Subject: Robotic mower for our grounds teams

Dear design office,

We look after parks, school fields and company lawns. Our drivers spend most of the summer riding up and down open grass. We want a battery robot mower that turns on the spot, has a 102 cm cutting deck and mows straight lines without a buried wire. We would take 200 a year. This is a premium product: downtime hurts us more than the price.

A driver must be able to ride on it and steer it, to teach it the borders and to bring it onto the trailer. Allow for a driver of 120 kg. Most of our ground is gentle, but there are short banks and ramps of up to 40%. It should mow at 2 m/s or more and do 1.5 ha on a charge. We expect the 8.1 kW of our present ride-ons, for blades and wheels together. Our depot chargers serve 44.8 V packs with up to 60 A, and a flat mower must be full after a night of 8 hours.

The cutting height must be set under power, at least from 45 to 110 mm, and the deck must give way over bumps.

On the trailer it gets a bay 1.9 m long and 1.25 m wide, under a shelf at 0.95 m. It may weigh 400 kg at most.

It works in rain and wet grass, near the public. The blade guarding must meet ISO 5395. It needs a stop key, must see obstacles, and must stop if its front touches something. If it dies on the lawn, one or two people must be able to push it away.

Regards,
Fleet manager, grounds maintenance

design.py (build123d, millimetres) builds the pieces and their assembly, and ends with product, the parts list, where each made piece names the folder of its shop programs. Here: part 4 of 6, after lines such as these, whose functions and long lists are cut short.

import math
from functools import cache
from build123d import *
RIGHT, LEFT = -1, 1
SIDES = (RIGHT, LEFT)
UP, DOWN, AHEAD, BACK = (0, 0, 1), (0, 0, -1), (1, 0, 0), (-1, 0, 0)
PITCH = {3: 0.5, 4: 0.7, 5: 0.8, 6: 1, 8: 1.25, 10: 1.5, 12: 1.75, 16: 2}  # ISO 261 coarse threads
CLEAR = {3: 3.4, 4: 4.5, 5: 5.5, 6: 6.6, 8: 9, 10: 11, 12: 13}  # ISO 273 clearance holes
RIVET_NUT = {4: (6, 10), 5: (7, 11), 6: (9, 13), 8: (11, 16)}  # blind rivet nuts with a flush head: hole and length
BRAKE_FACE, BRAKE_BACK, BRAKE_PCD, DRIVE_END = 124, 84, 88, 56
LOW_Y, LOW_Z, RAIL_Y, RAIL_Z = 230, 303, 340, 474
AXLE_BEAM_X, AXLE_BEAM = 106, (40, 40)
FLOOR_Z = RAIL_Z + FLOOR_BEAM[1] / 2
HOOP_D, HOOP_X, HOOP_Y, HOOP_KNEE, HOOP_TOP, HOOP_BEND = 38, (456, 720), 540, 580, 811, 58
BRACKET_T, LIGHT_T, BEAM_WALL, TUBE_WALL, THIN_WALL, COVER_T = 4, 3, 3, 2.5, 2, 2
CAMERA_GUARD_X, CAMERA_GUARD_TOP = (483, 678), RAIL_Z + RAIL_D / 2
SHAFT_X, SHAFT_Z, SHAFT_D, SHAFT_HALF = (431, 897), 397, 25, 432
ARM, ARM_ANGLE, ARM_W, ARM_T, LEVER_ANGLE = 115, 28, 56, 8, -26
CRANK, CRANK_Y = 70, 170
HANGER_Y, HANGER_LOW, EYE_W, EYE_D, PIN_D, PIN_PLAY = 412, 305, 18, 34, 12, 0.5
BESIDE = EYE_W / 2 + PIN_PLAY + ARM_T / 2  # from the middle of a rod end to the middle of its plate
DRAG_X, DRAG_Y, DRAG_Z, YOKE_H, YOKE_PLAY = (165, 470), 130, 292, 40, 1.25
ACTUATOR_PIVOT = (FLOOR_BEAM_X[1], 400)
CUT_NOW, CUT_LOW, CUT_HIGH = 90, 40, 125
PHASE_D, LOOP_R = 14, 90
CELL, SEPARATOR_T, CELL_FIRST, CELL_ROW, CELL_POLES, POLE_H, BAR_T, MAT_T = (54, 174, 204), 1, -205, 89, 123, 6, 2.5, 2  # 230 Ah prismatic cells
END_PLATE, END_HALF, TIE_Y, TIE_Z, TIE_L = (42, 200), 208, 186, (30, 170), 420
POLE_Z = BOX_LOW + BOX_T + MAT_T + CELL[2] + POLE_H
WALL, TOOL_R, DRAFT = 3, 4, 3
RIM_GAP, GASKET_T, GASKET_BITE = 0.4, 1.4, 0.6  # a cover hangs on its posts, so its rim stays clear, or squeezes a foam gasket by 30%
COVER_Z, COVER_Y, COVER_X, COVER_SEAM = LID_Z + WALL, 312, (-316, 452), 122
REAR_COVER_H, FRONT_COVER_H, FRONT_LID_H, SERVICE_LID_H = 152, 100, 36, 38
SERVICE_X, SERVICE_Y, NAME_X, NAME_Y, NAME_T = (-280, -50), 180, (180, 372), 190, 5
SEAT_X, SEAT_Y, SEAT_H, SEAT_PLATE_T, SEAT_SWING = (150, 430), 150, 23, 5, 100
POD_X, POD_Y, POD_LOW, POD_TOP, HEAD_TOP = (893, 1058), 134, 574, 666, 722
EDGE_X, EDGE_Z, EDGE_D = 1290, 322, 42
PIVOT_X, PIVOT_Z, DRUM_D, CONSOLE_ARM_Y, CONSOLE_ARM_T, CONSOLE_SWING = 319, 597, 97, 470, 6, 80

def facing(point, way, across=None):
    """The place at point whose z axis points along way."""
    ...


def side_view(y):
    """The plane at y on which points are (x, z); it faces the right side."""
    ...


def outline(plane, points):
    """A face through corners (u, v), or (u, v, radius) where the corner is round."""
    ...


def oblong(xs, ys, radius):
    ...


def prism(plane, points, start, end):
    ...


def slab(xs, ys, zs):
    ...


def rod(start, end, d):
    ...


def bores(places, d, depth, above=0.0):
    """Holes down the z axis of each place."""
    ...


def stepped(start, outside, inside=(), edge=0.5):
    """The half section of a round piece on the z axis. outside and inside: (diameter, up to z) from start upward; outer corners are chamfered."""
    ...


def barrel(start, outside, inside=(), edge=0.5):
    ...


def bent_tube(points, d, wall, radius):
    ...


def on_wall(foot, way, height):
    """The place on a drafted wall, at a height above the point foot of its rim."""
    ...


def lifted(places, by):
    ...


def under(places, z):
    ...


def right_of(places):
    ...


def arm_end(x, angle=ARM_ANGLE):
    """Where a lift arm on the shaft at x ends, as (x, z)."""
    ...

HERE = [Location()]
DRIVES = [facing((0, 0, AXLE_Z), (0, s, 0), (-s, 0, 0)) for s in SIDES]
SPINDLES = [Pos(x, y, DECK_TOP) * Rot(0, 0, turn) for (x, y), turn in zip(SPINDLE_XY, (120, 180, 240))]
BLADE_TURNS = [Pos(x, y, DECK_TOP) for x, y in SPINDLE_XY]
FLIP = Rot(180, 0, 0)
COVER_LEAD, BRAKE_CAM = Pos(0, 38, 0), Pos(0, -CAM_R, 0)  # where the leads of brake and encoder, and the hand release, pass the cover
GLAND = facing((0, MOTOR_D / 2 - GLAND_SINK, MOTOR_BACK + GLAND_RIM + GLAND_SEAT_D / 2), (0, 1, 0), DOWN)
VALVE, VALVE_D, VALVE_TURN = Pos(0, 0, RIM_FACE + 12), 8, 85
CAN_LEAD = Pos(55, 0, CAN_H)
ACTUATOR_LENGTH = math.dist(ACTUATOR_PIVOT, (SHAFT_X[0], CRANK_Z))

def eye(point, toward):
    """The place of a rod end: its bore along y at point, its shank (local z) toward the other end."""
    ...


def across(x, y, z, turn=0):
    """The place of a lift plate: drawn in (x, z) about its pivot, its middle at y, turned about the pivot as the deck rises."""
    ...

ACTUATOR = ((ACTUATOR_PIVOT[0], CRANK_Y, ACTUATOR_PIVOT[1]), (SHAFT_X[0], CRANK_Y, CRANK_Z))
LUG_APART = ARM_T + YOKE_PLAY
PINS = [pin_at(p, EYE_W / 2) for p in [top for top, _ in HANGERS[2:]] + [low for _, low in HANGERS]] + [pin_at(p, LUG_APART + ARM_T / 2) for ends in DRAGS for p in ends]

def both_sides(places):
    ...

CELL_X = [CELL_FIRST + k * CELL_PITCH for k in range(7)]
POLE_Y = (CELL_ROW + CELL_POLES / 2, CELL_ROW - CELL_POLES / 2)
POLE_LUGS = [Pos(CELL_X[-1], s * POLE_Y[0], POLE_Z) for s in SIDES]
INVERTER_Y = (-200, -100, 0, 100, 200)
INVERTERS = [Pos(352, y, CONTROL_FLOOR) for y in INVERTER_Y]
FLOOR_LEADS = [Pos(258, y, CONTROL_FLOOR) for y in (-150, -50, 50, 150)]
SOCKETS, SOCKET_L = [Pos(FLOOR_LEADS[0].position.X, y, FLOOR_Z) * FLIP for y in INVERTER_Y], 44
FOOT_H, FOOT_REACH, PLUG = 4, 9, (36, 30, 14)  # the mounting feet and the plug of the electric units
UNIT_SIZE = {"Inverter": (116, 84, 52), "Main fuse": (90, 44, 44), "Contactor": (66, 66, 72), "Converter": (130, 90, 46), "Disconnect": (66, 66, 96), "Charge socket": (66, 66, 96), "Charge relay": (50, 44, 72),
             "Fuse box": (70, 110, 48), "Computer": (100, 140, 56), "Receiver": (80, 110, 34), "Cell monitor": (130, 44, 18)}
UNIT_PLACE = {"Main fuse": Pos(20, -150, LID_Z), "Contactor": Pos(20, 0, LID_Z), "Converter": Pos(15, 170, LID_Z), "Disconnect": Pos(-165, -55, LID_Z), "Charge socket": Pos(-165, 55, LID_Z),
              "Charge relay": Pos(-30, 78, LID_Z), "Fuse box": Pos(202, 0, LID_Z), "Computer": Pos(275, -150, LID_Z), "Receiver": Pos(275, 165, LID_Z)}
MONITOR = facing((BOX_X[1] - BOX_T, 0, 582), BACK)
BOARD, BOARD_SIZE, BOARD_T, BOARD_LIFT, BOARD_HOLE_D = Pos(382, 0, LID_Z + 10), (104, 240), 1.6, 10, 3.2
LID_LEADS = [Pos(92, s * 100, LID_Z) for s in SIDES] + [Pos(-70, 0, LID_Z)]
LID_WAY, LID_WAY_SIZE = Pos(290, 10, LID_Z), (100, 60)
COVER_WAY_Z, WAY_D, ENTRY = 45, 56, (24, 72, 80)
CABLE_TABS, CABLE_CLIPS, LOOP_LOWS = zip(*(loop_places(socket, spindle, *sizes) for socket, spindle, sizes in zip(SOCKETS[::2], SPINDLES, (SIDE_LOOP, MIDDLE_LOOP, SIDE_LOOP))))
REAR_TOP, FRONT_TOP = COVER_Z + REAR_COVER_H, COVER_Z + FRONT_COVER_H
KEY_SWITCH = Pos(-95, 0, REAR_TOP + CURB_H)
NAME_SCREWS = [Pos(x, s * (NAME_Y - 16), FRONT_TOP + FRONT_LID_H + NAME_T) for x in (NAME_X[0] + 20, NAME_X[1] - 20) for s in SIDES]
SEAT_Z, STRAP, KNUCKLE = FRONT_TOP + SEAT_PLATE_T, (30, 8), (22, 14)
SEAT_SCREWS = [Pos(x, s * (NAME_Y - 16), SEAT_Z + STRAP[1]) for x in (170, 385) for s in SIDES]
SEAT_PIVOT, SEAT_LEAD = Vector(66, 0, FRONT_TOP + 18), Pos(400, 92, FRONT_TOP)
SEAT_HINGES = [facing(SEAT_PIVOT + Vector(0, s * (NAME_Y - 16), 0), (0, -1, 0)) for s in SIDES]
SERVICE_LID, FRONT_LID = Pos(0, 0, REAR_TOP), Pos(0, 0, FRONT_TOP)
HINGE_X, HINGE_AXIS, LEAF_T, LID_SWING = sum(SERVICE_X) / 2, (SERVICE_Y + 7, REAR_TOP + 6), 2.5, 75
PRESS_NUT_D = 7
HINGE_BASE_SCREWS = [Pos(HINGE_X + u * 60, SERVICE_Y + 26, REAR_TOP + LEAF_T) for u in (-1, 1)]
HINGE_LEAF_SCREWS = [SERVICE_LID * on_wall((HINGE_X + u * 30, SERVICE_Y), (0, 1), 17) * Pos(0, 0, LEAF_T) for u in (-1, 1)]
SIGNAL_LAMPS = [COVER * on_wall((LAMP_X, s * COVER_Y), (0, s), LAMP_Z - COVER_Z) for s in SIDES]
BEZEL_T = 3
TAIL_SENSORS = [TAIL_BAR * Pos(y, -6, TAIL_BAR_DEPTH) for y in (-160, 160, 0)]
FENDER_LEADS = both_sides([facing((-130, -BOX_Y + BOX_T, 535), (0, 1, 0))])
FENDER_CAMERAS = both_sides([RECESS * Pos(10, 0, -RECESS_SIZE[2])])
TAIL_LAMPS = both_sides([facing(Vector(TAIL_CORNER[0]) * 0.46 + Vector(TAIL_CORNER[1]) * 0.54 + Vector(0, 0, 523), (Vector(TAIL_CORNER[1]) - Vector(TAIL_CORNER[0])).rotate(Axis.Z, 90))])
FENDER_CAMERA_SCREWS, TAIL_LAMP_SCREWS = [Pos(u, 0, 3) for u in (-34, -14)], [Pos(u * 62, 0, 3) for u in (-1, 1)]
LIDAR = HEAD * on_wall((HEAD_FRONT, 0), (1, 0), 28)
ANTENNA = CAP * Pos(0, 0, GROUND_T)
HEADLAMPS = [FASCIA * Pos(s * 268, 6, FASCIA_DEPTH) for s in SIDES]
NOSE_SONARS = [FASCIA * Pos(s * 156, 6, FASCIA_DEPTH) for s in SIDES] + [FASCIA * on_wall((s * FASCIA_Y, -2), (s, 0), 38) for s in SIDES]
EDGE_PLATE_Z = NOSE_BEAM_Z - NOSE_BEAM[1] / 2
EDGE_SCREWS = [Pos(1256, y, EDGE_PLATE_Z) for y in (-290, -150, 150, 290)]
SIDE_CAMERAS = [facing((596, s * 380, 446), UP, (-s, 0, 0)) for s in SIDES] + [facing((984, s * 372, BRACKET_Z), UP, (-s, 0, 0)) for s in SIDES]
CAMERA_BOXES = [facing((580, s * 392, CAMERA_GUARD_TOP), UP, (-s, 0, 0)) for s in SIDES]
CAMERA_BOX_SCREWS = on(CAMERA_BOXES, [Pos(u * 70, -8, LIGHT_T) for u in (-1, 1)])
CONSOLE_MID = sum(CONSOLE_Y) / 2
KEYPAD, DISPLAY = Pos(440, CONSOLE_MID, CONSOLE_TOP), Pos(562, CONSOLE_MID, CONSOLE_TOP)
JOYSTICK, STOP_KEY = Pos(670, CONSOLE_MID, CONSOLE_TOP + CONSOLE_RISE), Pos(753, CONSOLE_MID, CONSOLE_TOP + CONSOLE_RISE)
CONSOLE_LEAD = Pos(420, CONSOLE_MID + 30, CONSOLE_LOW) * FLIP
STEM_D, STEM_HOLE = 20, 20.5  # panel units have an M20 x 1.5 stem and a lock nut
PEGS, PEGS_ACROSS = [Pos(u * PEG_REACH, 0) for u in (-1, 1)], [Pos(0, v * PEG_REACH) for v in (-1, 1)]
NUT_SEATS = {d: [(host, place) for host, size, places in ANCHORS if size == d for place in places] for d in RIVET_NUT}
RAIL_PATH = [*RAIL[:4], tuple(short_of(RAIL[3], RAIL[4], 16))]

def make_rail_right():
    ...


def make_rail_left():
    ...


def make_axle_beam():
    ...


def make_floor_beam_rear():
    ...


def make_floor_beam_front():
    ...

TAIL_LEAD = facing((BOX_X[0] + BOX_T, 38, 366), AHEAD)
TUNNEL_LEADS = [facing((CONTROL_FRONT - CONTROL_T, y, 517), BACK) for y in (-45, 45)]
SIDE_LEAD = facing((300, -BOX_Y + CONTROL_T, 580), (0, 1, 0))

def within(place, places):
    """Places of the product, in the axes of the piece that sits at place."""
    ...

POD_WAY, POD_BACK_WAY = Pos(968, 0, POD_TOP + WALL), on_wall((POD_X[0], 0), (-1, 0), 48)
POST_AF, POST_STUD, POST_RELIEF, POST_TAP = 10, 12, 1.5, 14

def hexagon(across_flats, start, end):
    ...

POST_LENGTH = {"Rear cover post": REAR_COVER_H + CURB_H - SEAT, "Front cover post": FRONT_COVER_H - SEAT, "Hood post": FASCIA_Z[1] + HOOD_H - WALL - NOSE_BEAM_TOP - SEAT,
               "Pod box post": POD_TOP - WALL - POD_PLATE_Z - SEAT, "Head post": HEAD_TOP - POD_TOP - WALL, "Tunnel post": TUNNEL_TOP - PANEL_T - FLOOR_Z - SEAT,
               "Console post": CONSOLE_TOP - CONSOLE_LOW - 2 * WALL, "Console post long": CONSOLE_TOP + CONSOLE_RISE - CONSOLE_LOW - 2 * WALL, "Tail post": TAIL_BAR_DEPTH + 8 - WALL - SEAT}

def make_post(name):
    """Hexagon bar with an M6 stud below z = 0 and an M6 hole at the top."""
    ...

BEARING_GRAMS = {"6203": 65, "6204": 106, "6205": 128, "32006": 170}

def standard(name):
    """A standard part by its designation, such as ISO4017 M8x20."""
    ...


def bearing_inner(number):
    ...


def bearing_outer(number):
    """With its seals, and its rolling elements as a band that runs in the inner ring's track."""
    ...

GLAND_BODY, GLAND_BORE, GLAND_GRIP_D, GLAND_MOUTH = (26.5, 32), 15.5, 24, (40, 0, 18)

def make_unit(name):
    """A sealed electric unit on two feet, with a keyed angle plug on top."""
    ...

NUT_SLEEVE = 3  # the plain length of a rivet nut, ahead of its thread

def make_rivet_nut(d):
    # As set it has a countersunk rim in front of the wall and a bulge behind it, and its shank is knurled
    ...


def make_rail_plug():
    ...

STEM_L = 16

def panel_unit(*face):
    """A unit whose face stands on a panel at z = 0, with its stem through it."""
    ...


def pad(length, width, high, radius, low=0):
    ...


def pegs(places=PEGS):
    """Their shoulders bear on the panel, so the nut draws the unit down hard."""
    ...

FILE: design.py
def make_keypad():
    keys = [Pos(x, y) * pad(16, 18, 3, 5) for x in (-22, 22) for y in (-32, 32)]
    return panel_unit(barrel(0, [(30, 11)], edge=1.5), pad(50, 5, 0.8, 1), *(Pos(x, 0) * pad(5, 64, 0.8, 1) for x in (-22, 22)), *keys, *pegs())


def make_joystick():
    with BuildPart() as stick:
        revolve(outline(Plane.XZ, [(0, 0), (31, 0), (31, 6, 3), (23, 8), (25, 17, 4), (16, 20), (17, 36, 10), (10, 50), (10, 70), (0, 70)]), Axis.Z)
        with Locations((0, 0, 79)):
            Sphere(17.5)
    return panel_unit(stick.part, barrel(-GASKET_T, [(62, 0)], [(55, 0)], 0), *pegs())


def make_stop_key():
    with BuildPart() as key:
        with BuildSketch():
            RectangleRounded(38, 80, 9)
        extrude(amount=15, taper=10)
    return panel_unit(key.part, *pegs(PEGS_ACROSS))


def make_key_switch():
    return panel_unit(barrel(0, [(28, 5)], edge=1), pad(22, 3, 17, 1))


def make_motor_socket():
    return panel_unit(barrel(0, [(30, 12), (26, 16), (30, 34), (20, SOCKET_L)], edge=1))


def make_lidar():
    with BuildPart() as lidar:
        loft([outline(Plane.XZ.offset(-y), [(-back, 0), (back, 0), (front, out, 6), (-front, out, 6)]) for y, back, front, out in ((-23, 92, 58, 62), (27, 62, 40, 34))], ruled=True)
        add(bores([Pos(u * 32, 0, 0) * FLIP for u in (-1, 1)], 5, 12), mode=Mode.SUBTRACT)
    return lidar.part


def make_lidar_gasket():
    with BuildPart() as gasket:
        add(pad(100, 32, GASKET_T + GASKET_BITE, 5))
        add(bores([Pos(u * 32, 0, 0) * FLIP for u in (-1, 1)], CLEAR[5], 3) + bores([Location(FLIP)], 14, 3), mode=Mode.SUBTRACT)
    return gasket.part


def make_side_camera():
    with BuildPart() as camera:
        add([slab((-24, 24), (0, 33), (-4, 0)), slab((-36, 36), (-12, 14), (-8, 0)), slab((-30, 30), (-4, 14), (-45, 0))])
        add([slab((x - 2, x + 2), (-12, 14), (-42, 0)) for x in (-34, -17, 0, 17, 34)])
        with BuildSketch(side_view(14)):
            with Locations((0, -68)):
                SlotOverall(82, 62)
        extrude(amount=44)
        with BuildSketch(side_view(-30)):
            with Locations((0, -68)):
                SlotOverall(76, 56)
        extrude(amount=-14, taper=40, mode=Mode.SUBTRACT)
        add(rod((0, -15, -64), (0, -22, -64), 21))
        add(bores([Pos(u * 16, 26, 0) for u in (-1, 1)], CLEAR[5], 4), mode=Mode.SUBTRACT)
    return camera.part


CAMERA_BOX_H = CAMERA_GUARD_TOP - SIDE_CAMERAS[0].position.Z
CAMERA_BOX_HOLD = lifted(within(CAMERA_BOXES[0], CAMERA_BOX_SCREWS[:2]), -LIGHT_T)
CAMERA_BOX_TAPS = [Pos(x, 38, -CAMERA_BOX_H) * FLIP for x in (-32, 0, 32)]


def make_camera_box():
    with BuildPart() as box:
        add([pad(160, 56, 0, 10, -CAMERA_BOX_H), slab((-42, 42), (20, 45), (-CAMERA_BOX_H, 6 - CAMERA_BOX_H))])
        add(prism(side_view(-27), [(-76, -32, 8), (66, -32, 8), (66, -10, 8), (-76, -10, 8)], 0, 4))
        add(bores(CAMERA_BOX_HOLD, 5, 10) + bores(CAMERA_BOX_TAPS, 5, 6), mode=Mode.SUBTRACT)
    return box.part


def make_fender_camera():
    with BuildPart() as camera:
        add(pad(72, 30, 3, 5).moved(Pos(-6, 0)))
        add(barrel(3, [(28, 13)], [(0, 10), (14, 11.5), (22, 13)]).moved(Pos(12, 0)))
        add(bores(FENDER_CAMERA_SCREWS, 4.5, 3), mode=Mode.SUBTRACT)
    return camera.part


def make_tail_lamp():
    with BuildPart() as lamp:
        add([pad(138, 42, 3, 6), pad(112, 40, 6, 6)])
        add(bores(TAIL_LAMP_SCREWS, 4.5, 3), mode=Mode.SUBTRACT)
    return lamp.part


def make_safety_edge():
    path = [(x, s * y, EDGE_Z) for s in SIDES for x, y in ((1226, 421), (EDGE_X, 344))[::-s]]
    with BuildPart() as edge:
        add(bent_tube(path, EDGE_D, 6, 60))
        add(slab((1244, EDGE_X - 17), (-320, 320), (EDGE_PLATE_Z - BRACKET_T - 16, EDGE_PLATE_Z - BRACKET_T)))
        for end, before in ((path[0], path[1]), (path[3], path[2])):
            add(barrel(-34, [(EDGE_D + 3, 8)], edge=4).moved(facing(end, Vector(end) - Vector(before))))
        add(bores(EDGE_SCREWS, 6, 16), mode=Mode.SUBTRACT)
    return edge.part


HINGE_PIN = Axis((HINGE_X, *HINGE_AXIS), BACK)
LID_WALL = Plane(SERVICE_LID * on_wall((HINGE_X, SERVICE_Y), (0, 1), 6))


def make_hinge_leaf():
    with BuildPart() as leaf:
        add(prism(LID_WALL, [(-44, -2), (44, -2), (44, 19), (-44, 19)], 0, LEAF_T))
        add(rod((HINGE_X - 44, *HINGE_AXIS), (HINGE_X + 44, *HINGE_AXIS), 10.4))
        add([rod((HINGE_X - 45, *HINGE_AXIS), (HINGE_X + 45, *HINGE_AXIS), 5), *bores(HINGE_LEAF_SCREWS, CLEAR[5], 3)], mode=Mode.SUBTRACT)
    return leaf.part


def make_hinge_base():
    y, z = HINGE_AXIS
    with BuildPart() as base:
        add(slab((HINGE_X - 12, HINGE_X + 12), (y + 12, y + 20), (REAR_TOP, z + 14)))
        add(prism(LID_WALL, [(-44, -20), (44, -20), (44, 40), (-44, 40)], -20, LEAF_T).rotate(HINGE_PIN, LID_SWING), mode=Mode.SUBTRACT)
        add([slab((HINGE_X - 75, HINGE_X + 75), (y + 7, y + 30), (REAR_TOP, REAR_TOP + LEAF_T)), rod((HINGE_X - 50, y, z), (HINGE_X + 50, y, z), 4.9)])
        for u in (-1, 1):
            add([rod((HINGE_X + u * 44.2, y, z), (HINGE_X + u * 75, y, z), 10.4), slab((HINGE_X + u * 44.2, HINGE_X + u * 75), (y - 2, y + 8), (REAR_TOP, REAR_TOP + LEAF_T))])
        add(bores(HINGE_BASE_SCREWS, CLEAR[5], 3), mode=Mode.SUBTRACT)
    return base.part


def make_seat():
    with BuildPart() as seat:
        add(prism(Plane.XY, oblong(SEAT_X, (-SEAT_Y, SEAT_Y), 30), 0, SEAT_H))
        fillet(seat.edges().group_by(Axis.Z)[-1], 12)
    return seat.part

SEAT_PIN_D, SEAT_HEEL, LEAF_TOP = 10, (11.3, 12), FRONT_TOP + FRONT_LID_H - WALL - SEAT_PIVOT.Z
STRAP_LOW = SEAT_Z - SEAT_PIVOT.Z
LEAF_TAPS = within(SEAT_HINGES[0], under(right_of(NAME_SCREWS), SEAT_PIVOT.Z + LEAF_TOP))
STRAP_SCREWS = within(SEAT_HINGES[0], right_of(SEAT_SCREWS))


def make_seat_hinge_base():
    (w, t), (d, gap) = STRAP, KNUCKLE
    with BuildPart() as base:
        add([slab((0, d), (STRAP_LOW, 0), (-w / 2, w / 2)), rod((0, 0, -w / 2), (0, 0, w / 2), d)])
        Box(2 * d, 2 * d, gap + 0.2, mode=Mode.SUBTRACT)
        add([slab((SEAT_HEEL[0], STRAP_SCREWS[1].position.X + w / 2), (STRAP_LOW, STRAP_LOW + t), (-w / 2, w / 2)), rod((0, 0, -w / 2), (0, 0, w / 2), SEAT_PIN_D)])
        add(bores(STRAP_SCREWS, CLEAR[6], t), mode=Mode.SUBTRACT)
    return base.part


def make_seat_hinge_leaf():
    """Cranked to follow the lid; the base's rear screw goes in through its large hole. Shut, its neck lies on the base's strap; open, its heel bears on the strap's end."""
    (w, t), (d, gap), neck, tip = STRAP, KNUCKLE, LEAF_TOP - 4.5, LEAF_TAPS[1].position.X + STRAP[0] / 2
    with BuildPart() as leaf:
        add(prism(Plane.XY, [(d / 2 + 1.5, neck - t), (88, neck - t), (93, LEAF_TOP - t), (tip, LEAF_TOP - t), (tip, LEAF_TOP), (89, LEAF_TOP), (84, neck), (d / 2 + 1.5, neck)], -w / 2, w / 2))
        add([slab((0, d), (STRAP_LOW + t, neck), (-gap / 2, gap / 2)), rod((0, 0, -gap / 2), (0, 0, gap / 2), d)])
        add(slab((0, SEAT_HEEL[0]), (-SEAT_HEEL[1], 0), (-gap / 2, gap / 2)).moved(Rot(0, 0, -SEAT_SWING)))
        add(rod((0, 0, -gap), (0, 0, gap), SEAT_PIN_D + 0.1), mode=Mode.SUBTRACT)
        add(bores(LEAF_TAPS, 6, t) + bores(STRAP_SCREWS[:1], 12, 0, 30), mode=Mode.SUBTRACT)
    return leaf.part


def make_press_nut():
    with BuildPart() as nut:
        revolve(stepped(0.2 - WALL, [(PRESS_NUT_D + 0.05, 0), (12, 3)], [(5, 3)], 0.3), Axis.Z)
    return nut.part


def make_board_post():
    with BuildPart() as post:
        add([hexagon(5.5, 0, BOARD_LIFT), rod((0, 0, -6), (0, 0, 0), 3)])
        add(bores([Pos(0, 0, BOARD_LIFT)], 3, 7), mode=Mode.SUBTRACT)
    return post.part


# ======== cable runs
MAIN_D, POWER_D, CORE_D, TRUNK_D, LEAD_D = 12, 10, 7, 6, 4  # 50 mm2; 35 mm2 or three loose cores of 6 mm2; 10 mm2; signals
ORANGE, SHEATH = "orange rubber", "black rubber"


def cable(d, *corners, finish=SHEATH, radius=None):
    """A cable through corners, bent at radius or a little over three diameters. A name among the corners is the body that carries those after it."""
    body, stations = "frame", []
    for corner in corners:
        if isinstance(corner, str):
            body = corner
        else:
            stations.append((body, Vector(corner.position if isinstance(corner, Location) else corner)))
    ways = [(b - a).normalized() for (_, a), (_, b) in zip(stations, stations[1:])]
    through = [(*stations[0], ways[0])]
    for (body, point), before, after in zip(stations[1:], ways, ways[1:]):
        lead = max((radius or 3.15 * d) * math.tan(math.radians(before.get_angle(after)) / 2), d / 2)
        through += [(body, point - before * lead, before), (body, point + after * lead, after)]
    through.append((*stations[-1], ways[-1]))
    return {"d": d, "finish": finish, "through": [[body, [round(v, 2) for v in point], [round(v, 3) for v in way]] for body, point, way in through]}


def plug(name, side, offset=0, place=None):
    """A point on the side (u, v) of a unit's plug."""
    u, v = side
    return ((place or UNIT_PLACE[name]) * Pos(u * PLUG[0] / 2 + abs(v) * offset, v * PLUG[1] / 2 + abs(u) * offset, UNIT_SIZE[name][2] + PLUG[2] / 2)).position


def out_of(name, side, by, offset=0, place=None):
    """A lead's way out of a plug: the point on it, and one further out."""
    start = plug(name, side, offset, place)
    return [start, start + Vector(*side, 0) * by]


def stem(place, by, offset=0):
    """A lead's way into a panel unit's stem."""
    return [place * Pos(offset, 0, -STEM_L - by), place * Pos(offset, 0, GASKET_T - STEM_L)]


FORE, AFT, PORT, STARBOARD = (1, 0), (-1, 0), (0, 1), (0, -1)
# The board's plugs, in its own axes
BOARD_PLUGS = {"supply": (-36, 96), "actuator": (-36, 64), "brakes": (-36, 18), "inverters": (-36, -22), "contactor": (-36, -58), "charge": (-36, -92),
               "seat": (36, 92), "edge": (36, 60), "stop": (36, 18), "console": (36, -18), "lamps": (36, -58), "computer": (36, -94)}
LOOM_Z, UNDER_LID, OVER_CELLS, UNDER_FLOOR = 694, 588, 588, 434


def from_board(name, offset=0, z=LOOM_Z - 26):
    foot = (BOARD * Pos(*BOARD_PLUGS[name], BOARD_T) * Pos(0, offset)).position
    return [foot, Vector(foot.X, foot.Y, z)]


def down_lid(row, slot, top=LOOM_Z - 26, low=UNDER_LID):
    """Through the lid's large hole, which has three rows of places."""
    x, y = LID_WAY.position.X + 17 * row, LID_WAY.position.Y + (CORE_D + 0.5) * slot
    return [(x, y, top), (x, y, low)]


def through_wall(y, z):
    """Forward through the cable entry between the two covers."""
    return [(COVER_SEAM - 34, y, COVER_Z + COVER_WAY_Z + z), (COVER_SEAM + 18, y, COVER_Z + COVER_WAY_Z + z)]


def shifted(place, u, v, *heights):
    return [place * Pos(u, v, height) for height in heights]


def battery_cables():
    over = [[(lug * Pos(44, 0, 7)).position, (lug * Pos(85, 0, 7)).position, (lug.position.X + 85, s * 62, 578), (*tuple(lead.position)[:2], 578)] for s, lug, lead in zip(SIDES, POLE_LUGS, LID_LEADS)]
    fuse, bar, back = plug("Main fuse", FORE), plug("Fuse box", AFT, 8), UNIT_PLACE["Fuse box"].position.X - UNIT_SIZE["Fuse box"][0] / 2
    return [cable(MAIN_D, *over[0], (*over[0][3][:2], fuse.Z), fuse, finish=ORANGE),
            cable(MAIN_D, *out_of("Main fuse", AFT, 52), *out_of("Disconnect", FORE, 37, -8)[::-1], finish=ORANGE),
            cable(MAIN_D, *out_of("Disconnect", FORE, 47, 8), *out_of("Contactor", AFT, 52, -8)[::-1], finish=ORANGE),
            cable(MAIN_D, *out_of("Contactor", FORE, 24, -8), *out_of("Fuse box", AFT, 88, -8)[::-1], finish=ORANGE),
            cable(MAIN_D, *over[1], (*over[1][3][:2], bar.Z), (80, bar.Y, bar.Z), bar),
            cable(POWER_D, *out_of("Charge socket", FORE, 30, 8), *out_of("Charge relay", AFT, 30)[::-1], finish=ORANGE),
            cable(POWER_D, *out_of("Charge relay", STARBOARD, 55, -6), plug("Contactor", AFT, 8), finish=ORANGE),
            cable(POWER_D, *out_of("Charge socket", FORE, 45, -8), (-60, 44, 655), (56, 44, 652), (88, 5, 652), (back, 5, 652)),
            cable(LEAD_D, *out_of("Charge socket", STARBOARD, 30), (-90, 22, 722), (60, 22, 702), *through_wall(0, 22), (165, -10, LOOM_Z), *from_board("charge", z=LOOM_Z)[::-1]),
            cable(LEAD_D, *out_of("Charge relay", PORT, 22, -8), (-80, 80, 735), *stem(KEY_SWITCH, 26, -4)),
            cable(LEAD_D, *stem(KEY_SWITCH, 20, 4)[::-1], (-60, 130, 715), *out_of("Converter", AFT, 40)[::-1]),
            cable(TRUNK_D, *out_of("Converter", FORE, 44, -9), (77, 20, 658), (back, 20, 658)),
            cable(TRUNK_D, *out_of("Contactor", PORT, 70), *out_of("Converter", STARBOARD, 38)[::-1], finish=ORANGE),
            cable(TRUNK_D, *out_of("Converter", FORE, 34), (67, 12, 684), (145, 12, 684), (175, 30, LOOM_Z), *from_board("supply", z=LOOM_Z)[::-1]),
            cable(LEAD_D, *out_of("Contactor", STARBOARD, 40), (70, -55, 690), *through_wall(-17, 14), (165, -30, LOOM_Z), *from_board("contactor", z=LOOM_Z)[::-1]),
            cable(LEAD_D, *from_board("seat", z=LOOM_Z - 20), *shifted(SEAT_LEAD, 0, 0, -24, SEAT_PLATE_T))]


def blade_cable(socket, spindle, clip, low):
    """Hangs free from the plug's cord grip to the clip, with slack for all of the lift and float; beyond the clip it lies still on the deck."""
    start, (x, y, z) = (socket * Pos(0, 0, SOCKET_L)).position, (spindle * CAN_LEAD).position
    level, way = Vector(x - start.X, y - start.Y).normalized(), Plane(clip).x_dir
    over = clip.position + way * ((Vector(x, y) - clip.position).dot(level) / way.dot(level))
    hanging = cable(PHASE_D, start, (start.X, start.Y, low), (x, y, low), radius=LOOP_R)
    held = cable(PHASE_D, "deck", clip, over, (x, y, z - 10))
    return {**held, "through": hanging["through"][:-1] + held["through"]}


def motor_cables():
    runs, face, socket_x = [], UNIT_PLACE["Fuse box"].position.X + UNIT_SIZE["Fuse box"][0] / 2, SOCKETS[0].position.X
    for k, (inverter, y) in enumerate(zip(INVERTERS, INVERTER_Y)):
        for pole, finish in enumerate((SHEATH, ORANGE)):
            feed = plug("Inverter", AFT, 8 * pole - 4, inverter)
            top, low = down_lid(0, 2 * k + pole - 4.5, 652, feed.Z)
            runs.append(cable(CORE_D, (face, *top[1:]), top, low, feed, finish=finish))
        runs.append(cable(POWER_D, (inverter.position.X - UNIT_SIZE["Inverter"][0] / 2, y, 542), (socket_x, y, 542), (socket_x, y, FLOOR_Z + STEM_L), finish=ORANGE))
    links = [[*out_of("Inverter", FORE, 26, 6, a), *out_of("Inverter", FORE, 26, -6, b)[::-1]] for a, b in zip(INVERTERS, INVERTERS[1:])]
    runs += [cable(LEAD_D, *link) for link in links]
    runs.append(cable(LEAD_D, *from_board("inverters"), *down_lid(1, -3), (320, -160, UNDER_LID), *out_of("Inverter", PORT, 22, 0, INVERTERS[0])[::-1]))
    runs += map(blade_cable, SOCKETS[::2], SPINDLES, CABLE_CLIPS, LOOP_LOWS)
    for s, socket, inverter, lead, drive in zip(SIDES, SOCKETS[1::2], INVERTERS[1::2], FLOOR_LEADS[::3], DRIVES):
        mouth, (x, y, _) = (drive * GLAND * Pos(GLAND_MOUTH)).position, lead.position
        runs.append(cable(PHASE_D, *shifted(socket, 0, 0, SOCKET_L, SOCKET_L + 40), (255, s * 50, 370), (250, s * 50, 245), mouth - Vector(0, s * 50, 0), drive * GLAND * Pos(GLAND_BORE / 2, 0, GLAND_MOUTH[2])))
        for u, start, end in ((1, [*from_board("brakes", 3 * s), *down_lid(-1, 3 * s)], Pos(11, 30, BRAKE_BACK)), (-1, [*out_of("Inverter", (0, s), 35, 0, inverter)], Pos(-8, 23, BRAKE_BACK - 4))):
            dx = 3 * u
            runs.append(cable(LEAD_D, *start, (x + dx, y, Vector(start[-1]).Z), (x + dx, y, 440), (x + dx + 18, s * 130, 420), (x + dx + 18, s * 30, 380), (x + dx + 12, s * 30, 256), (120, s * 30, 238 + dx),
                              *shifted(drive * COVER_LEAD, 4 * u, 0, 36, 65), drive * end))
    (x, y, _), motor = FLOOR_LEADS[2].position, eye(*ACTUATOR)
    runs.append(cable(TRUNK_D, *from_board("actuator"), *down_lid(-1, 2), (x, y + 4, 530), (x, y + 4, UNDER_FLOOR), (500, y + 40, UNDER_FLOOR), "actuator", motor * Pos(45, 0, 225), motor * Pos(45, 0, 185)))
    return runs


def front_cables():
    def tunnel(side, u, v):
        x, y, z = TUNNEL_LEADS[side].position
        return [(x - 24, y + u, UNDER_LID), (x - 24, y + u, z + v), (x + 60, y + u, z + v)]

    def to_pod(y):
        return [(785, y, 514), (785, y, 575), (850, y, POD_LOW + 48), (POD_WAY.position.X + 8, y, POD_LOW + 48)]

    runs = [cable(TRUNK_D, *out_of("Computer", PORT, 70, 8), *down_lid(1, -2, plug("Computer", PORT).Z), *tunnel(0, -4, 3), *to_pod(-8), (POD_WAY.position.X + 8, -8, LIDAR.position.Z), LIDAR * Pos(0, 0, GASKET_T)),
            cable(LEAD_D, *out_of("Receiver", STARBOARD, 60), *down_lid(1, 3, plug("Receiver", STARBOARD).Z), *tunnel(1, 4, 3), *to_pod(6), *stem(ANTENNA, 22)),
            cable(LEAD_D, *from_board("edge"), *down_lid(1, 2), *tunnel(1, -4, 3), (960, 20, 512), (1085, 0, 440), (1130, 0, EDGE_Z), (1244, 0, EDGE_Z)),
            cable(TRUNK_D, *out_of("Computer", FORE, 55), *from_board("computer", z=plug("Computer", FORE).Z)[::-1]),
            cable(LEAD_D, *out_of("Receiver", AFT, 22), (235, 60, 680), (235, -90, 690), *out_of("Computer", PORT, 22, -8)[::-1])]
    for side, s in enumerate(SIDES):
        sonar, lamp, corner = NOSE_SONARS[side], HEADLAMPS[side], NOSE_SONARS[2 + side]
        runs += [cable(LEAD_D, *from_board("lamps", 3 * s), *down_lid(1, side - 1), *tunnel(side, 0, -4.5), (960, s * 45, 510), (1100, s * 45, 396), (1215, s * 80, 396), *stem(sonar, 30, -5 * s)),
                 cable(LEAD_D, *stem(sonar, 24, 5 * s)[::-1], *stem(lamp, 24, -5 * s)),
                 cable(LEAD_D, *stem(lamp, 22, 5 * s)[::-1], *stem(corner, 30))]
        (x, y, _), box, middle, front = FLOOR_LEADS[1 + side].position, CAMERA_BOXES[side], SIDE_CAMERAS[side], SIDE_CAMERAS[2 + side]
        runs += [cable(LEAD_D, *out_of("Computer", AFT, 20, 6 * s), (237, -40, 684), *down_lid(-1, side - 2, 684), (x, y - 4, 530), (x, y - 4, UNDER_FLOOR - 4), (500, s * 120, UNDER_FLOOR - 4), (530, s * 250, UNDER_FLOOR - 4),
                       (530, s * 385, UNDER_FLOOR - 8), (530, s * 385, box.position.Z - CAMERA_BOX_H)),
                 cable(LEAD_D, (542, s * 385, box.position.Z - CAMERA_BOX_H), (542, s * 385, 418), (542, s * 338, 418), *shifted(middle * Pos(0, 0, -28), 8 * s, 42, 0), middle * Pos(8 * s, 14, -28)),
                 cable(LEAD_D, middle * Pos(-8 * s, 14, -28), middle * Pos(-8 * s, 60, -28), (800, s * 290, UNDER_FLOOR), (940, s * 290, UNDER_FLOOR), front * Pos(0, 70, -28), front * Pos(0, 14, -28))]
    return runs


def console_cables():
    """Both leads enter the console on its pivot's axis, so the swing mostly twists them."""
    def lead(name, slot, u, end):
        low = (CONSOLE_LEAD * Pos(u, 0)).position
        x, y, z = (SIDE_LEAD * Pos(u, 0)).position
        return [*from_board(name), *down_lid(1 if slot > 0 else -1, slot), (x, -150, z), (x, -345, z),
                "console", (PIVOT_X + u, low.Y, PIVOT_Z - u), (low.X, low.Y, PIVOT_Z - u), low + Vector(0, 0, 26), *end]

    return [cable(TRUNK_D, *lead("console", 0, 3, stem(DISPLAY, 31))), cable(LEAD_D, *lead("stop", 1, -4, [(520, CONSOLE_MID + 12, 662), *stem(STOP_KEY, 50)])),
            cable(LEAD_D, "console", *stem(DISPLAY, 16, -7)[::-1], *stem(KEYPAD, 16)), cable(LEAD_D, "console", *stem(DISPLAY, 16, 7)[::-1], *stem(JOYSTICK, 30))]


def rear_cables():
    def into_box(k):
        """From the computer back through the covers and down through the lid's middle grommet."""
        turn = Vector(5, 0).rotate(Axis.Z, 60 * k)
        x, y, _ = LID_LEADS[2].position + turn
        return [*out_of("Computer", AFT, 50, 2 * k - 5), (160, -72 + 2 * k, 676), (144, -18 + turn.Y / 3, 660 + turn.X), (84, -18 + turn.Y / 3, 660 + turn.X), (55, -62, 660 + turn.X), (-30, -62, 660 + turn.X), (x, y, 660 + turn.X), (x, y, OVER_CELLS)]

    tail, middle = TAIL_LEAD.position, LID_LEADS[2].position
    runs = [cable(LEAD_D, *out_of("Charge relay", STARBOARD, 20, 12), (-45, 20, 680), (middle.X, 0, 680), (middle.X, 0, OVER_CELLS), *(MONITOR * Pos(0, -8, UNIT_SIZE["Cell monitor"][2] + PLUG[2] + by) for by in (40, 0))),
            cable(LEAD_D, *into_box(0), plug("Cell monitor", FORE, place=MONITOR) + Vector(-60, 40, 0), plug("Cell monitor", FORE, place=MONITOR) + Vector(0, 40, 0), plug("Cell monitor", FORE, place=MONITOR)),
            cable(LEAD_D, *into_box(3), (-262, 222, OVER_CELLS), (-262, 222, tail.Z), (-262, tail.Y, tail.Z), (-305, tail.Y, tail.Z), *stem(TAIL_SENSORS[2], 24)),
            cable(LEAD_D, *from_board("lamps", z=LOOM_Z), (165, -34, LOOM_Z), *through_wall(-10, 21)[::-1], (70, -70, 700), *stem(SIGNAL_LAMPS[0] * Pos(0, 0, BEZEL_T), 50, 4)),
            cable(LEAD_D, *stem(SIGNAL_LAMPS[0] * Pos(0, 0, BEZEL_T), 60, -4)[::-1], (-40, -100, 745), (-40, 100, 745), *stem(SIGNAL_LAMPS[1] * Pos(0, 0, BEZEL_T), 60))]
    for side, s in enumerate(SIDES):
        x, _, z = FENDER_LEADS[side].position
        lens = FENDER_CAMERAS[side] * Pos(12, 0)
        runs += [cable(LEAD_D, *into_box((5, 1)[side]), (x + 3, s * 170, OVER_CELLS), (x + 3, s * 215, z), (x + 3, s * 320, z), (90, s * 320, z), lens * Pos(0, 0, -50), lens),
                 cable(LEAD_D, *into_box((4, 2)[side]), (x - 3, s * 170, OVER_CELLS), (x - 3, s * 215, z), (x - 3, s * 320, z), TAIL_LAMPS[side] * Pos(0, 0, -50), TAIL_LAMPS[side]),
                 cable(LEAD_D, *stem(TAIL_SENSORS[2], 18, 6 * s)[::-1], *stem(TAIL_SENSORS[side], 18)),
                 cable(LEAD_D, (CELL_X[-1], s * POLE_Y[1], POLE_Z + BAR_T + 6), (CELL_X[-1], s * POLE_Y[1], 574), (165, s * 8, 574), (MONITOR * Pos(8 * s, 0, UNIT_SIZE["Cell monitor"][2] + PLUG[2])).position)]
    return runs


# ======== names of copies, and steps of assembly
PIECES, PLACES = {}, {}
Y_PLUS, Y_MINUS = (0, 1, 0), (0, -1, 0)
SIDE_NAME = ("right", "left")
BLADE_NAME = ("right blade", "middle blade", "left blade")
HANGER_NAME = ("rear right hanger", "rear left hanger", "front right hanger", "front left hanger")
WASHERED = ("Tail post", "Tunnel post", "Pod box post", "Hood post", "Rear cover post", "Front cover post",
            "Lid screw", "Rear cover screw", "Name plate screw", "Tail bar screw", "Fascia screw", "Hood screw", "Console screw")


def copy_of(name, *numbers):
    return [f"{name}-{k}" for k in numbers]


def every(*names):
    return [copy for name in names for copy in copy_of(name, *range(1, len(PLACES[name]) + 1))]


def share(k, of, *names):
    """The copies that belong to the k-th of several like units."""
    return [copy for name in names for copy in every(name)[k * len(PLACES[name]) // of:(k + 1) * len(PLACES[name]) // of]]


def place_of(copy):
    name, number = copy.rsplit("-", 1)
    return PLACES[name][int(number) - 1]


def joined(how, first, others):
    """first joined to each of others, or two lists joined pair by pair, the shorter one's copies taking equal shares of the longer."""
    first = [first] if isinstance(first, str) else first
    count = max(len(first), len(others))
    return [[first[k * len(first) // count], others[k * len(others) // count], how] for k in range(count)]


def put(copies, way=UP, travel=150):
    return [{"put": copies, "from": [round(v, 4) for v in Vector(way).normalized()], "travel": travel}]


def singly(copies, way=UP, travel=150):
    return [step for copy in copies for step in put([copy], way, travel)]


def axially(copies, way=UP, travel=80):
    """Each copy comes along way in its own axes; those that come alike share a step."""
    steps = {}
    for copy in copies:
        place = place_of(copy)
        steps.setdefault(tuple(round(v, 4) + 0.0 for v in (place * Pos(way)).position - place.position), []).append(copy)
    return [step for heading, alike in steps.items() for step in put(alike, heading, travel)]


def first(copy):
    return [{"put": [copy]}]


def group(name, steps, way=UP, travel=150):
    return [{"group": name, "steps": steps}, *put([f"@{name}"], way, travel)]


def washers_of(name):
    before = sum(len(PLACES[other]) for other in WASHERED[:WASHERED.index(name)])
    return every("Washer")[before:before + len(PLACES[name])]


def on_washers(name):
    return [*axially(washers_of(name)), *axially(every(name))]


def nuts_of(*hosts):
    return [f"Rivet nut M{d}-{k + 1}" for d, seats in NUT_SEATS.items() for k, (host, _) in enumerate(seats) if host in hosts]


def riveted(*hosts, travel=80):
    return axially(nuts_of(*hosts), travel=travel)


def both_rings(name, k, way, travel=60):
    return put([f"{name} inner-{k}", f"{name} outer-{k}"], way, travel)


def frame_steps():
    return [*first("Rail right-1"), *put(every("Axle beam", "Floor beam rear", "Floor beam front"), Y_PLUS), *put(every("Rail left"), Y_PLUS), *put(every("Caster sleeve"), UP, 200), *put(every("Nose beam"), DOWN),
            *put(every("Edge plate"), DOWN), *put(every("Fascia bracket")), *put(every("Nose bar")), *put(["Inner rail-1"]), *put(every("Pod tie"), Y_PLUS, 60), *put(["Inner rail-2"], Y_PLUS, 60),
            *put(every("Pod post")), *put(every("Pod plate")), *put(every("Upper gusset")), *put(every("Lower gusset"), DOWN), *put(every("Motor plate"), DOWN), *put(every("Battery tray")),
            *put(every("Rear bracket right", "Rear bracket left", "Front bracket right", "Front bracket left", "Actuator lug"), DOWN, 200), *put(every("Drag lug"), AHEAD, 60),
            *put(every("Console shelf")), *singly(every("Shelf rib"), DOWN, 200), *put(every("Camera guard")), *singly(every("Side hoop", "Hoop gusset"), Vector(0, RAIL_Y - HOOP_Y, HOOP_KNEE - RAIL_Z), 300),
            *put(["Guard plate-1"], Y_MINUS), *put(["Guard plate-2"], Y_PLUS), *put(every("Rear guard"), BACK, 200),
            *({"put": [copy], "path": [[-20, 0, 0], [0, -100 * s, 0], [0, 0, -300]]} for copy, s in zip(every("Rail plug"), SIDES)),
            *riveted(*every("Floor beam rear", "Floor beam front", "Nose beam", "Battery tray", "Console shelf", "Fascia bracket", "Rear bracket right", "Rear bracket left", "Front bracket right", "Front bracket left"), travel=200)]


def caster_steps(k):
    side, out, into = SIDE_NAME[k], (0, SIDES[k], 0), (0, -SIDES[k], 0)

    def mine(*names):
        return share(k, 2, *names)

    wheel = [*first(*mine("Caster hub")), *put(mine("Caster rim")[:1], out), *put(mine("Caster tyre"), out), *put(mine("Caster rim")[1:], out), *axially(mine("Caster rim screw")),
             *both_rings("Caster bearing", 2 * k + 1, into), *put(mine("Distance tube"), out), *both_rings("Caster bearing", 2 * k + 2, out), *put(mine("Caster axle"), out), *put(mine("Caster spacer")[:1], into), *put(mine("Caster spacer")[1:], out)]
    fork = [*first(*mine("Fork right")), *put(mine("Fork left"), Y_PLUS), *put(mine("Caster stem")), *both_rings("Swivel bearing", 2 * k + 1, UP, 170), *put(mine("Stem spacer"))]
    return [*group(f"{side} fork", fork, DOWN, 180), *both_rings("Swivel bearing", 2 * k + 2, UP), *singly(mine("Stem washer", "Stem nut", "Sleeve cap"), UP, 60),
            *group(f"{side} caster wheel", wheel, DOWN, 200), *put(mine("Caster bolt"), out, 180), *put(mine("Caster nut"), into, 40)]


def drive_steps(k):
    side, out, into = SIDE_NAME[k], (0, SIDES[k], 0), (0, -SIDES[k], 0)

    def mine(*names):
        return share(k, 2, *names)

    rotor = [*first(*mine("Rotor shaft")), *put(mine("Drive rotor"), into), *both_rings("Rotor bearing", 2 * k + 1, into)]
    # The axle is pressed into the outboard cone, which stands on a tube through the housing's open end.
    # The inboard bearing follows: its cup with the housing's flange on the anvil, its cone with the axle's.
    axle = [*first(*mine("Axle housing")), *both_rings("Hub bearing", 2 * k + 2, out), *singly(mine("Hub seal", "Stub axle"), out), *both_rings("Hub bearing", 2 * k + 1, into), *put(mine("Axle nut"), into)]
    drive = [*first(*mine("Drive housing")), *both_rings("Rotor bearing", 2 * k + 2, into, 120), *put(mine("Drive stator"), into), *axially(copy_of("Stator pin", k + 1), travel=30),
             *group(f"{side} rotor", rotor, into), *singly(mine("Rotor wave washer", "Drive shield"), into), *axially(mine("Rotor key"), AHEAD, 90),
             *put(mine("Brake", "Brake hub", "Brake cam"), into), *axially(mine("Brake screw")), *singly(mine("Encoder magnet", "Encoder"), into), *axially(mine("Encoder screw")),
             *put(mine("Drive cover"), into), *axially(mine("Shield screw", "Drive grommet", "Cam seal")),
             *put(mine("Reducer ring", "Reducer sun", "Reducer carrier"), out), *group(f"{side} axle", axle, out), *axially(mine("Reducer screw"), travel=100)]
    return [*group(f"{side} drive", drive, out, 220), *axially(mine("Drive bolt"), travel=150), {"put": mine("Motor gland"), "path": [[0, 0, 15], [0, -60 * SIDES[k], 0], [0, 0, 200]]},
            *put(mine("Release lever"), into, 20), *axially(mine("Release screw"), travel=20)]


def wheel_steps(k):
    out = (0, SIDES[k], 0)
    inward = (DRIVES[k] * Rot(0, 0, VALVE_TURN) * Pos(-12, 0, 0)).position - DRIVES[k].position
    valve = {"put": share(k, 2, "Tyre valve"), "path": [[round(v, 3) for v in inward], [120 * v for v in out]]}
    wheel = [*first(f"Rim inner-{k + 1}"), *riveted(f"Rim inner-{k + 1}", travel=120), *singly(share(k, 2, "Rear tyre", "Rim outer"), out, 200), valve, *axially(share(k, 2, "Rim screw"))]
    return [*group(f"{SIDE_NAME[k]} wheel", wheel, out, 200), *axially(share(k, 2, "Wheel bolt")), *put(share(k, 2, "Hub cap"), out), *axially(share(k, 2, "Hub cap screw"))]


def blade_steps(k):
    def mine(*names):
        return share(k, 3, *names)

    # The fixed bearing is pressed into the nose by its outer ring, and the shaft into it against the inner ring; the floating one then slides into the housing.
    rotor = [*first(*mine("Spindle shaft")), *put(mine("Blade rotor")), *both_rings("Spindle bearing", 2 * k + 2, UP)]
    spindle = [*first(*mine("Spindle nose")), *both_rings("Spindle bearing", 2 * k + 1, UP, 120), *group(f"{BLADE_NAME[k]} rotor", rotor, UP, 170), *put(mine("Spindle seal"), DOWN, 80)]
    motor = [*first(*mine("Blade motor housing")), *put(mine("Blade stator"), DOWN), *axially(copy_of("Stator pin", k + 3), travel=40), *put(mine("Spindle wave washer"), DOWN), *group(f"{BLADE_NAME[k]} spindle", spindle, DOWN),
             *axially(mine("Nose screw", "Motor grommet"), travel=150)]
    return [*group(f"{BLADE_NAME[k]} motor", motor, UP, 200), *axially(mine("Motor bolt")), *axially(mine("Motor nut"), travel=180), *singly(mine("Seal sleeve", "Grass cup"), DOWN), *axially(mine("Blade key"), AHEAD, 40),
            *singly(mine("Blade adapter", "Blade", "Blade washer", "Blade bolt"), DOWN, 80)]


def deck_steps():
    return [*first("Deck top-1"), *put(every("Side skirt right", "Side skirt left"), DOWN), *singly(every("Front skirt", "Rear deflector"), DOWN, 180), *put(every("Rear tube"), (-1, 0, -2)), *put(every("Baffle"), DOWN, 180),
            *put(every("Scalp bracket"), DOWN), *put(every("Hanger bracket", "Deck lug", "Motor shield", "Cable tab")), *put(every("Tie down right", "Tie down left")), *riveted(*every("Side skirt right", "Side skirt left", "Front skirt")),
            *axially(every("Chain curtain")), *axially(every("Curtain screw")),
            *put(every("Edge strip right"), Y_MINUS), *put(every("Edge strip left"), Y_PLUS), *axially(every("Strip bolt")),
            *(step for k in range(2) for step in group(f"{SIDE_NAME[k]} scalp wheel", [*first(f"Scalp axle-{k + 1}"), *singly(share(k, 2, "Scalp wheel", "Scalp spacer"), (0, SIDES[k], 0))], (0, -SIDES[k], 0), 30)),
            *axially(every("Scalp nut")), *(step for k in range(3) for step in blade_steps(k)),
            *axially(every("Cable clip screw"), travel=30), *axially(every("Cable clip"), Y_MINUS, 30), *axially(every("Cable clip nut"), travel=30)]


def pins(*numbers):
    return copy_of("Pivot pin", *numbers) + copy_of("Pin clip", *numbers)


def clevis_pins(*numbers):
    return copy_of("Clevis pin", *numbers) + copy_of("Pin clip", *(len(PINS) + k for k in numbers))


def pinned(copies, travel=45):
    """Pins, then their clips."""
    half = len(copies) // 2
    return [*axially(copies[:half], travel=travel), *axially(copies[half:], BACK, 25)]


def link_steps(rod_copy, *ends):
    return [*first(rod_copy), *(step for end in ends for name in ("Rod nut", "Rod end") for step in axially(copy_of(name, end), DOWN, 60))]


def lift_steps():
    def hung(k, right, left):
        """A shaft is welded, gets its bearing blocks, and goes up to the frame's rivet nuts as one."""
        shaft = [*first(f"Lift shaft-{k + 1}"), *singly(right, Y_MINUS, 320), *singly(left, Y_PLUS, 320), *put(share(k, 2, "Bearing block")[::2]), *put(share(k, 2, "Bearing block")[1::2], DOWN)]
        return [*group(f"{('rear', 'front')[k]} lift shaft", shaft, DOWN, 200), *axially(share(k, 2, "Block washer")), *axially(share(k, 2, "Block screw"))]

    yoke = [*first("Yoke web-1"), *put(["Yoke arm-1"], Y_MINUS), *put(["Yoke arm-2"], Y_PLUS)]
    return [*hung(0, ["Lift crank-1", "Lift crank-2", "Shaft collar-1", "Lift arm inner-1", "Lift arm-1"], ["Lift crank-3", "Lift crank-4", "Shaft collar-2", "Lift arm inner-2", "Lift arm-2"]),
            *hung(1, ["Lift crank-5", "Lift crank-6", "Shaft collar-3", "Lift arm inner-3", "Service lever-1"], ["Shaft collar-4", "Lift arm inner-4", "Service lever-2"]),
            *group("coupling link", link_steps("Coupling rod-1", 5, 6), DOWN), *pinned(clevis_pins(3, 4)), *put(every("Actuator case", "Actuator rod"), DOWN, 200), *pinned(clevis_pins(5, 6)),
            *(step for k, name in enumerate(HANGER_NAME) for step in group(name, link_steps(f"Hanger eye-{k + 1}", k + 1), BACK, 60)), *pinned(clevis_pins(1, 2)), *pinned(pins(1, 2)),
            *put(every("Camera box"), DOWN), *axially(every("Camera box screw")), *put(every("Side camera"), DOWN), *axially(every("Camera screw"), travel=15),
            *group("deck", [*deck_steps(), *group("yoke", yoke), *pinned(pins(8, 10))], DOWN, 300), *pinned(pins(3, 4, 5, 6), 200), *pinned(pins(7, 9)),
            *axially(every("Bracket bolt"), travel=200), *({"put": [nut], "path": [[0, -20 * s, 0], [300 * u, 0, 0]]} for nut, s, u in zip(every("Bracket nut"), SIDES * 2, (-1, -1, 1, 1)))]


def nuts(*numbers):
    return axially(copy_of("Panel nut", *numbers), travel=25)


def gaskets(*numbers):
    return axially(copy_of("Panel gasket", *numbers))

def battery_steps():
    def welded(tub, side):
        return [*first(f"{tub}-1"), *put(every(f"{side} right"), Y_MINUS), *put(every(f"{side} left"), Y_PLUS), *riveted(*every(tub, f"{side} right", f"{side} left"), travel=30)]

    box = [*welded("Battery tub", "Battery side"), *axially(copy_of("Box grommet", 8, 9, 10) + every("Breather"), travel=40), *put(every("Cell mat"), UP, 300)]
    fenders = [[*first(f"Fender {side}-1"), *axially(share(k, 2, "Cup"), travel=90), *riveted(f"Fender {side}-1"), *axially(share(k, 2, "Fender camera", "Tail lamp")),
                *axially(copy_of("Fender fitting screw", 2 * k + 1, 2 * k + 2, 2 * k + 5, 2 * k + 6))] for k, side in enumerate(SIDE_NAME)]
    tail = [*first("Tail bar-1"), *gaskets(1, 2, 3), *axially(copy_of("Sonar", 5, 6) + every("Rear camera")), *nuts(3, 4, 5)]
    control = [*welded("Controller box", "Controller side"), *axially(copy_of("Box grommet", *range(1, 8)), travel=20), *axially(every("Motor socket")), *nuts(*range(17, 22)),
               *({"put": [copy], "path": [[0, -20 * s, 0], [0, 0, 150]]} for copy, s in zip(copy_of("Inverter", 1, 5), SIDES)), *put(copy_of("Inverter", 2, 3, 4)),
               *put(every("Heat sink"), DOWN), *axially(every("Inverter screw"), travel=150)]
    layers = [step for k in range(1, len(CELL_X) + 1) for copies in (copy_of("Cell", k, k + len(CELL_X)), copy_of("Separator", k + 1)) for step in put(copies, AHEAD, 60)]
    stack = [*first("End plate-2"), *put(["Separator-1"], AHEAD, 60), *layers, *put(["End plate-1"], AHEAD, 60), *put(every("Tie rod"), AHEAD, TIE_L + 20), *axially(every("Tie nut"), travel=30)]
    lid = [*first("Battery lid-1"), *riveted("Battery lid-1"), *put(every("Lid grommet", "Lid collar", *UNIT_PLACE, "Board post")), *axially(every("Unit screw"), travel=120), *put(every("Safety board")), *axially(every("Board screw")),
           *put(every("Lid gasket"), DOWN, 30)]
    return [*put(every("Box spacer")), *group("battery box", box, UP, 400), *axially(every("Battery bolt"), travel=300),
            *(step for k, side in enumerate(SIDE_NAME) for step in group(f"{side} fender", fenders[k], (0, SIDES[k], 0), 250)), *axially(every("Fender screw")),
            *on_washers("Tail post"), *group("tail bar", tail, BACK), *on_washers("Tail bar screw"), *group("controller box", control, UP, 200), *axially(every("Controller box screw"), travel=25),
            *put(every("Cell monitor"), BACK), *axially(every("Monitor screw")), *axially(every("Monitor nut"), travel=20), *group("cell stack", stack, UP, 320), *axially(every("End plate screw"), travel=300),
            *put(every("Cell bar", "Cable lug")), *axially(every("Pole screw")), *put(every("Gasket stop")), *group("battery lid", lid)]


def cover_steps():
    """The lid's units are wired before the covers go on."""
    lid = [*first("Service lid-1"), *put(every("Lid handle")), *axially(every("Handle screw")), *axially(copy_of("Hinge nut", 3, 4), travel=30), *put(every("Hinge base", "Hinge leaf"), Y_PLUS), *axially(copy_of("Hinge screw", 3, 4))]
    rear = [*first("Rear cover-1"), *gaskets(14, 15), *axially(every("Lamp bezel")), *axially(every("Signal lamp", "Key switch")), *nuts(1, 2, 22), *axially(copy_of("Hinge nut", 1, 2))]
    front = [*first("Front lid-1"), *put(every("Latch block")), *axially(every("Latch screw"))]
    return [*put(every("Decking")), *on_washers("Lid screw"), *singly(every("Cover gasket", "Cable entry")), *on_washers("Rear cover post"), *on_washers("Front cover post"),
            *group("rear cover", rear, UP, 200), *on_washers("Rear cover screw"), *group("service lid", lid), *axially(copy_of("Hinge screw", 1, 2)),
            *put(every("Front cover"), UP, 200), *singly(every("Seat grommet", "Seat plate", "Seat")), *(step for k in range(2) for step in put(share(k, 2, "Seat hinge base", "Seat hinge leaf"))), *axially(every("Seat screw")),
            *group("front lid", front), *put(every("Name plate")), *on_washers("Name plate screw")]


def front_steps():
    ramp = [*first("Ramp-1"), *put(every("Pod guard")), *axially(every("Pod guard screw")), *axially(every("Pod guard nut"))]
    head = [*first("Pod head-1"), *axially(every("Lidar gasket")), *axially(every("Lidar")), *axially(every("Lidar screw"), travel=30)]
    antenna = [*first("Ground plate-1"), *riveted("Ground plate-1"), *put(every("Antenna")), *nuts(12)]
    fascia = [*first("Fascia-1"), *gaskets(4, 5, 6, 7, 8, 9), *axially(every("Headlamp") + copy_of("Sonar", 1, 2, 3, 4)), *nuts(6, 7, 8, 9, 10, 11)]
    return [*put(every("Footplate right", "Footplate left")), *on_washers("Tunnel post"), *axially(every("Footplate screw")), {"put": every("Tunnel"), "path": [[0, 0, 40], [0, 600, 0]]}, *riveted("Tunnel-1", "Pod plate-1", travel=200),
            *axially(every("Tunnel screw")), *on_washers("Pod box post"), *put(every("Pod box")), *group("ramp", ramp, (-1, 0, 1), 250), *axially(every("Ramp screw")),
            *group("pod head", head), *put(every("Head post")), *group("antenna", antenna), *axially(every("Ground plate screw")), *put(every("Antenna cap")), *axially(every("Cap screw")),
            *put(every("Safety edge"), AHEAD), *axially(every("Edge screw"), travel=20), *group("fascia", fascia, AHEAD), *on_washers("Fascia screw"),
            *on_washers("Hood post"), *put(every("Nose hood")), *on_washers("Hood screw")]


def console_steps():
    shell = [*first("Console shell-1"), *gaskets(10, 11, 12, 13), *put(every("Keypad", "Display", "Joystick", "Stop key")), *nuts(13, 14, 15, 16)]
    arm = [*first("Console arm-1"), *put(every("Stop pin"), Y_PLUS), *group("console bracket", [*first("Console bracket-1"), *riveted("Console bracket-1")], Y_PLUS),
           *axially(every("Arm screw")), *put(every("Console tub")), *axially(every("Console grommet")),
           *put(every("Console post", "Console post long")), *group("console shell", shell), *on_washers("Console screw")]
    unit = [*first("Pivot stand-1"), *axially(every("Pivot bolt")), *put(every("Friction washer"), Y_MINUS), *group("console arm", arm, Y_MINUS), *singly(every("Pivot spring", "Pivot washer", "Pivot nut", "Pivot drum"), Y_MINUS), *axially(every("Drum screw"))]
    return [*group("console", unit, UP, 350), *axially(every("Stand bolt"), travel=20)]


def actuator_travel(cut):
    """How far the actuator runs out from its drawn length to set a height of cut. The yoke leads the deck on an arc, and the hangers lean."""
    (x, z), rise, yoke = arm_end(0), cut - CUT_NOW, DRAG_X[1] - DRAG_X[0]
    back, up = yoke - math.sqrt(yoke**2 - rise**2) - x, HANGER_LOW + rise - SHAFT_Z
    span = math.hypot(back, up)
    turn = math.atan2(up, back) + math.acos((ARM**2 + span**2 - (z - HANGER_LOW) ** 2) / (2 * ARM * span)) - math.radians(ARM_ANGLE)
    return round(math.dist(ACTUATOR_PIVOT, (SHAFT_X[0] - CRANK * math.sin(turn), SHAFT_Z - CRANK * math.cos(turn))) - ACTUATOR_LENGTH, 2)


def hinge(name, carrier, at, axis=Y_PLUS, moves=None, **more):
    return {"name": name, "type": "hinge", "on": carrier, "moves": moves or name, "at": [round(v, 3) for v in Vector(at.position if isinstance(at, Location) else at)], "axis": list(axis), **more}


def loop(one, other, at):
    return {"between": [one, other], "at": [round(v, 3) for v in at], "axis": list(Y_PLUS)}

# ======== parts list
STEEL, S355, STRIP, C45, ALLOY = "mild steel S235", "structural steel S355", "steel DC01", "steel C45", "alloy steel 42CrMo4"
ALU, ALU_SHEET, ALU_CAST, ACETAL = "aluminium 6061-T6", "aluminium 5052-H32", "aluminium A356", "acetal (POM)"
RED, GREY, BLACK, SHELL, WHITE, ZINC = "#e21f2f paint", "#474747 paint", "#262626 paint", "#3d3d3d plastic", "white plastic", "zinc steel"
DARK, RUBBER, PHOSPHATED = "#232323 plastic", "#303030 rubber", "blackened steel"


def listed(name, shape, places, entry):
    PIECES[name], PLACES[name] = entry, places
    return [place * shape for place in places]


def made(name, shape, places, material, finish, **more):
    return listed(name, shape, places, {"folder": name.lower().replace(" ", "_"), "material": material, "finish": finish, **more})


def bought(name, shape, places, what, grams, finish=DARK, **more):
    return listed(name, shape, places, {"bought": what, "grams": grams, "finish": finish, **more})


def hardware(name, designation, places, finish=PHOSPHATED):
    return listed(name, standard(designation), places, {"bought": designation, "finish": finish})


def bearing(name, number, places):
    shape = bearing_inner(number) if name.endswith("inner") else bearing_outer(number)
    what = f"sealed ball bearing {number}-2RS" if number[0] == "6" else f"taper roller bearing {number}"
    return bought(name, shape, places, what, round(BEARING_GRAMS[number] * (0.35 if name.endswith("inner") else 0.65)), "steel", material="bearing steel 100Cr6")


def thread(d, start, end, male=False, pitch=None, at=Location()):
    return {"male": male, "d": d, "pitch": pitch or PITCH[d], "from": list((at * Pos(0, 0, start)).position), "to": list((at * Pos(0, 0, end)).position)}


def rivet_nuts(name, d):
    return bought(name, make_rivet_nut(d), [place for _, place in NUT_SEATS[d]], f"knurled blind rivet nut M{d} with a flush head", round(0.08 * d * d, 1), ZINC, material="steel", threads=[thread(d, -NUT_SLEEVE, -RIVET_NUT[d][1])])


def posts(name, places):
    length = POST_LENGTH[name]
    return made(name, make_post(name), places, "free-cutting steel 11SMnPb30", ZINC, threads=[thread(6, -POST_RELIEF, -POST_STUD, True), thread(6, length, length - POST_TAP)])


def up_to(*heights):
    return [Pos(0, 0, z) for z in heights]


def panel(name, shape, places, what, grams, finish=DARK):
    return bought(name, shape, places, what, grams, finish, threads=[thread(STEM_D, 0, -STEM_L, True, 1.5)])


def unit(name, what, grams, places=None):
    return bought(name, make_unit(name), places or [UNIT_PLACE[name]], what, grams)


WHEEL_MOTOR, BLADE_MOTOR = "frameless brushless motor 48 V 1.5 kW, 4.3 Nm, 11 Nm peak, with thermistor", "frameless brushless motor 48 V 1.7 kW, 5 Nm, 12 Nm peak, with Hall sensors"
REDUCER, BRAKE, RAM, HINGE = "two-stage planetary reducer 25:1, 260 Nm", "spring-applied brake 12 Nm, 12 V 20 W, with a latching hand release and its switch", "self-locking push-only linear actuator 12 V 60 W, 2500 N, 100 mm, with potentiometer and end switches", "torque hinge 150 mm, 3 Nm, with stop"
SEAT_HINGE = "steel friction hinge for a seat back, 330 mm, 4 Nm, with a stop for 80 Nm"
ARM_PLACES = [across(SHAFT_X[0], s * (HANGER_Y + BESIDE), SHAFT_Z, ARM_ANGLE) for s in SIDES]
CRANKS = [across(x, s * (CRANK_Y + v * BESIDE), SHAFT_Z, -90) for x, s in ((SHAFT_X[0], RIGHT), (SHAFT_X[0], LEFT), (SHAFT_X[1], RIGHT)) for v in (-1, 1)]
DRAG_LUGS, DECK_LUGS = ([Pos(x, s * DRAG_Y + v * LUG_APART, DRAG_Z) for s in SIDES for v in (-1, 1)] for x in DRAG_X)
BAFFLES = [place * Rot(0, 0, turn) for place, turn in zip(BLADE_TURNS, (-70, -45, -20))]

if __name__ == "__main__":
    assembly = Compound(children=[
        *made("Rail right", make_rail_right(), HERE, S355, RED),  # Rail right
        *made("Rail left", make_rail_left(), HERE, S355, RED),  # Rail left
        *bought("Rail plug", make_rail_plug(), both_sides([facing(RAIL_PATH[0], BACK)]), "ribbed plug for tube 42.4", 7, material="HDPE"),  # Rail plug
        *made("Axle beam", make_axle_beam(), [Pos(u * AXLE_BEAM_X, 0, LOW_Z) for u in (-1, 1)], S355, RED),  # Axle beam
        *made("Floor beam rear", make_floor_beam_rear(), HERE, S355, RED),  # Floor beam rear
        *made("Floor beam front", make_floor_beam_front(), HERE, S355, RED),  # Floor beam front
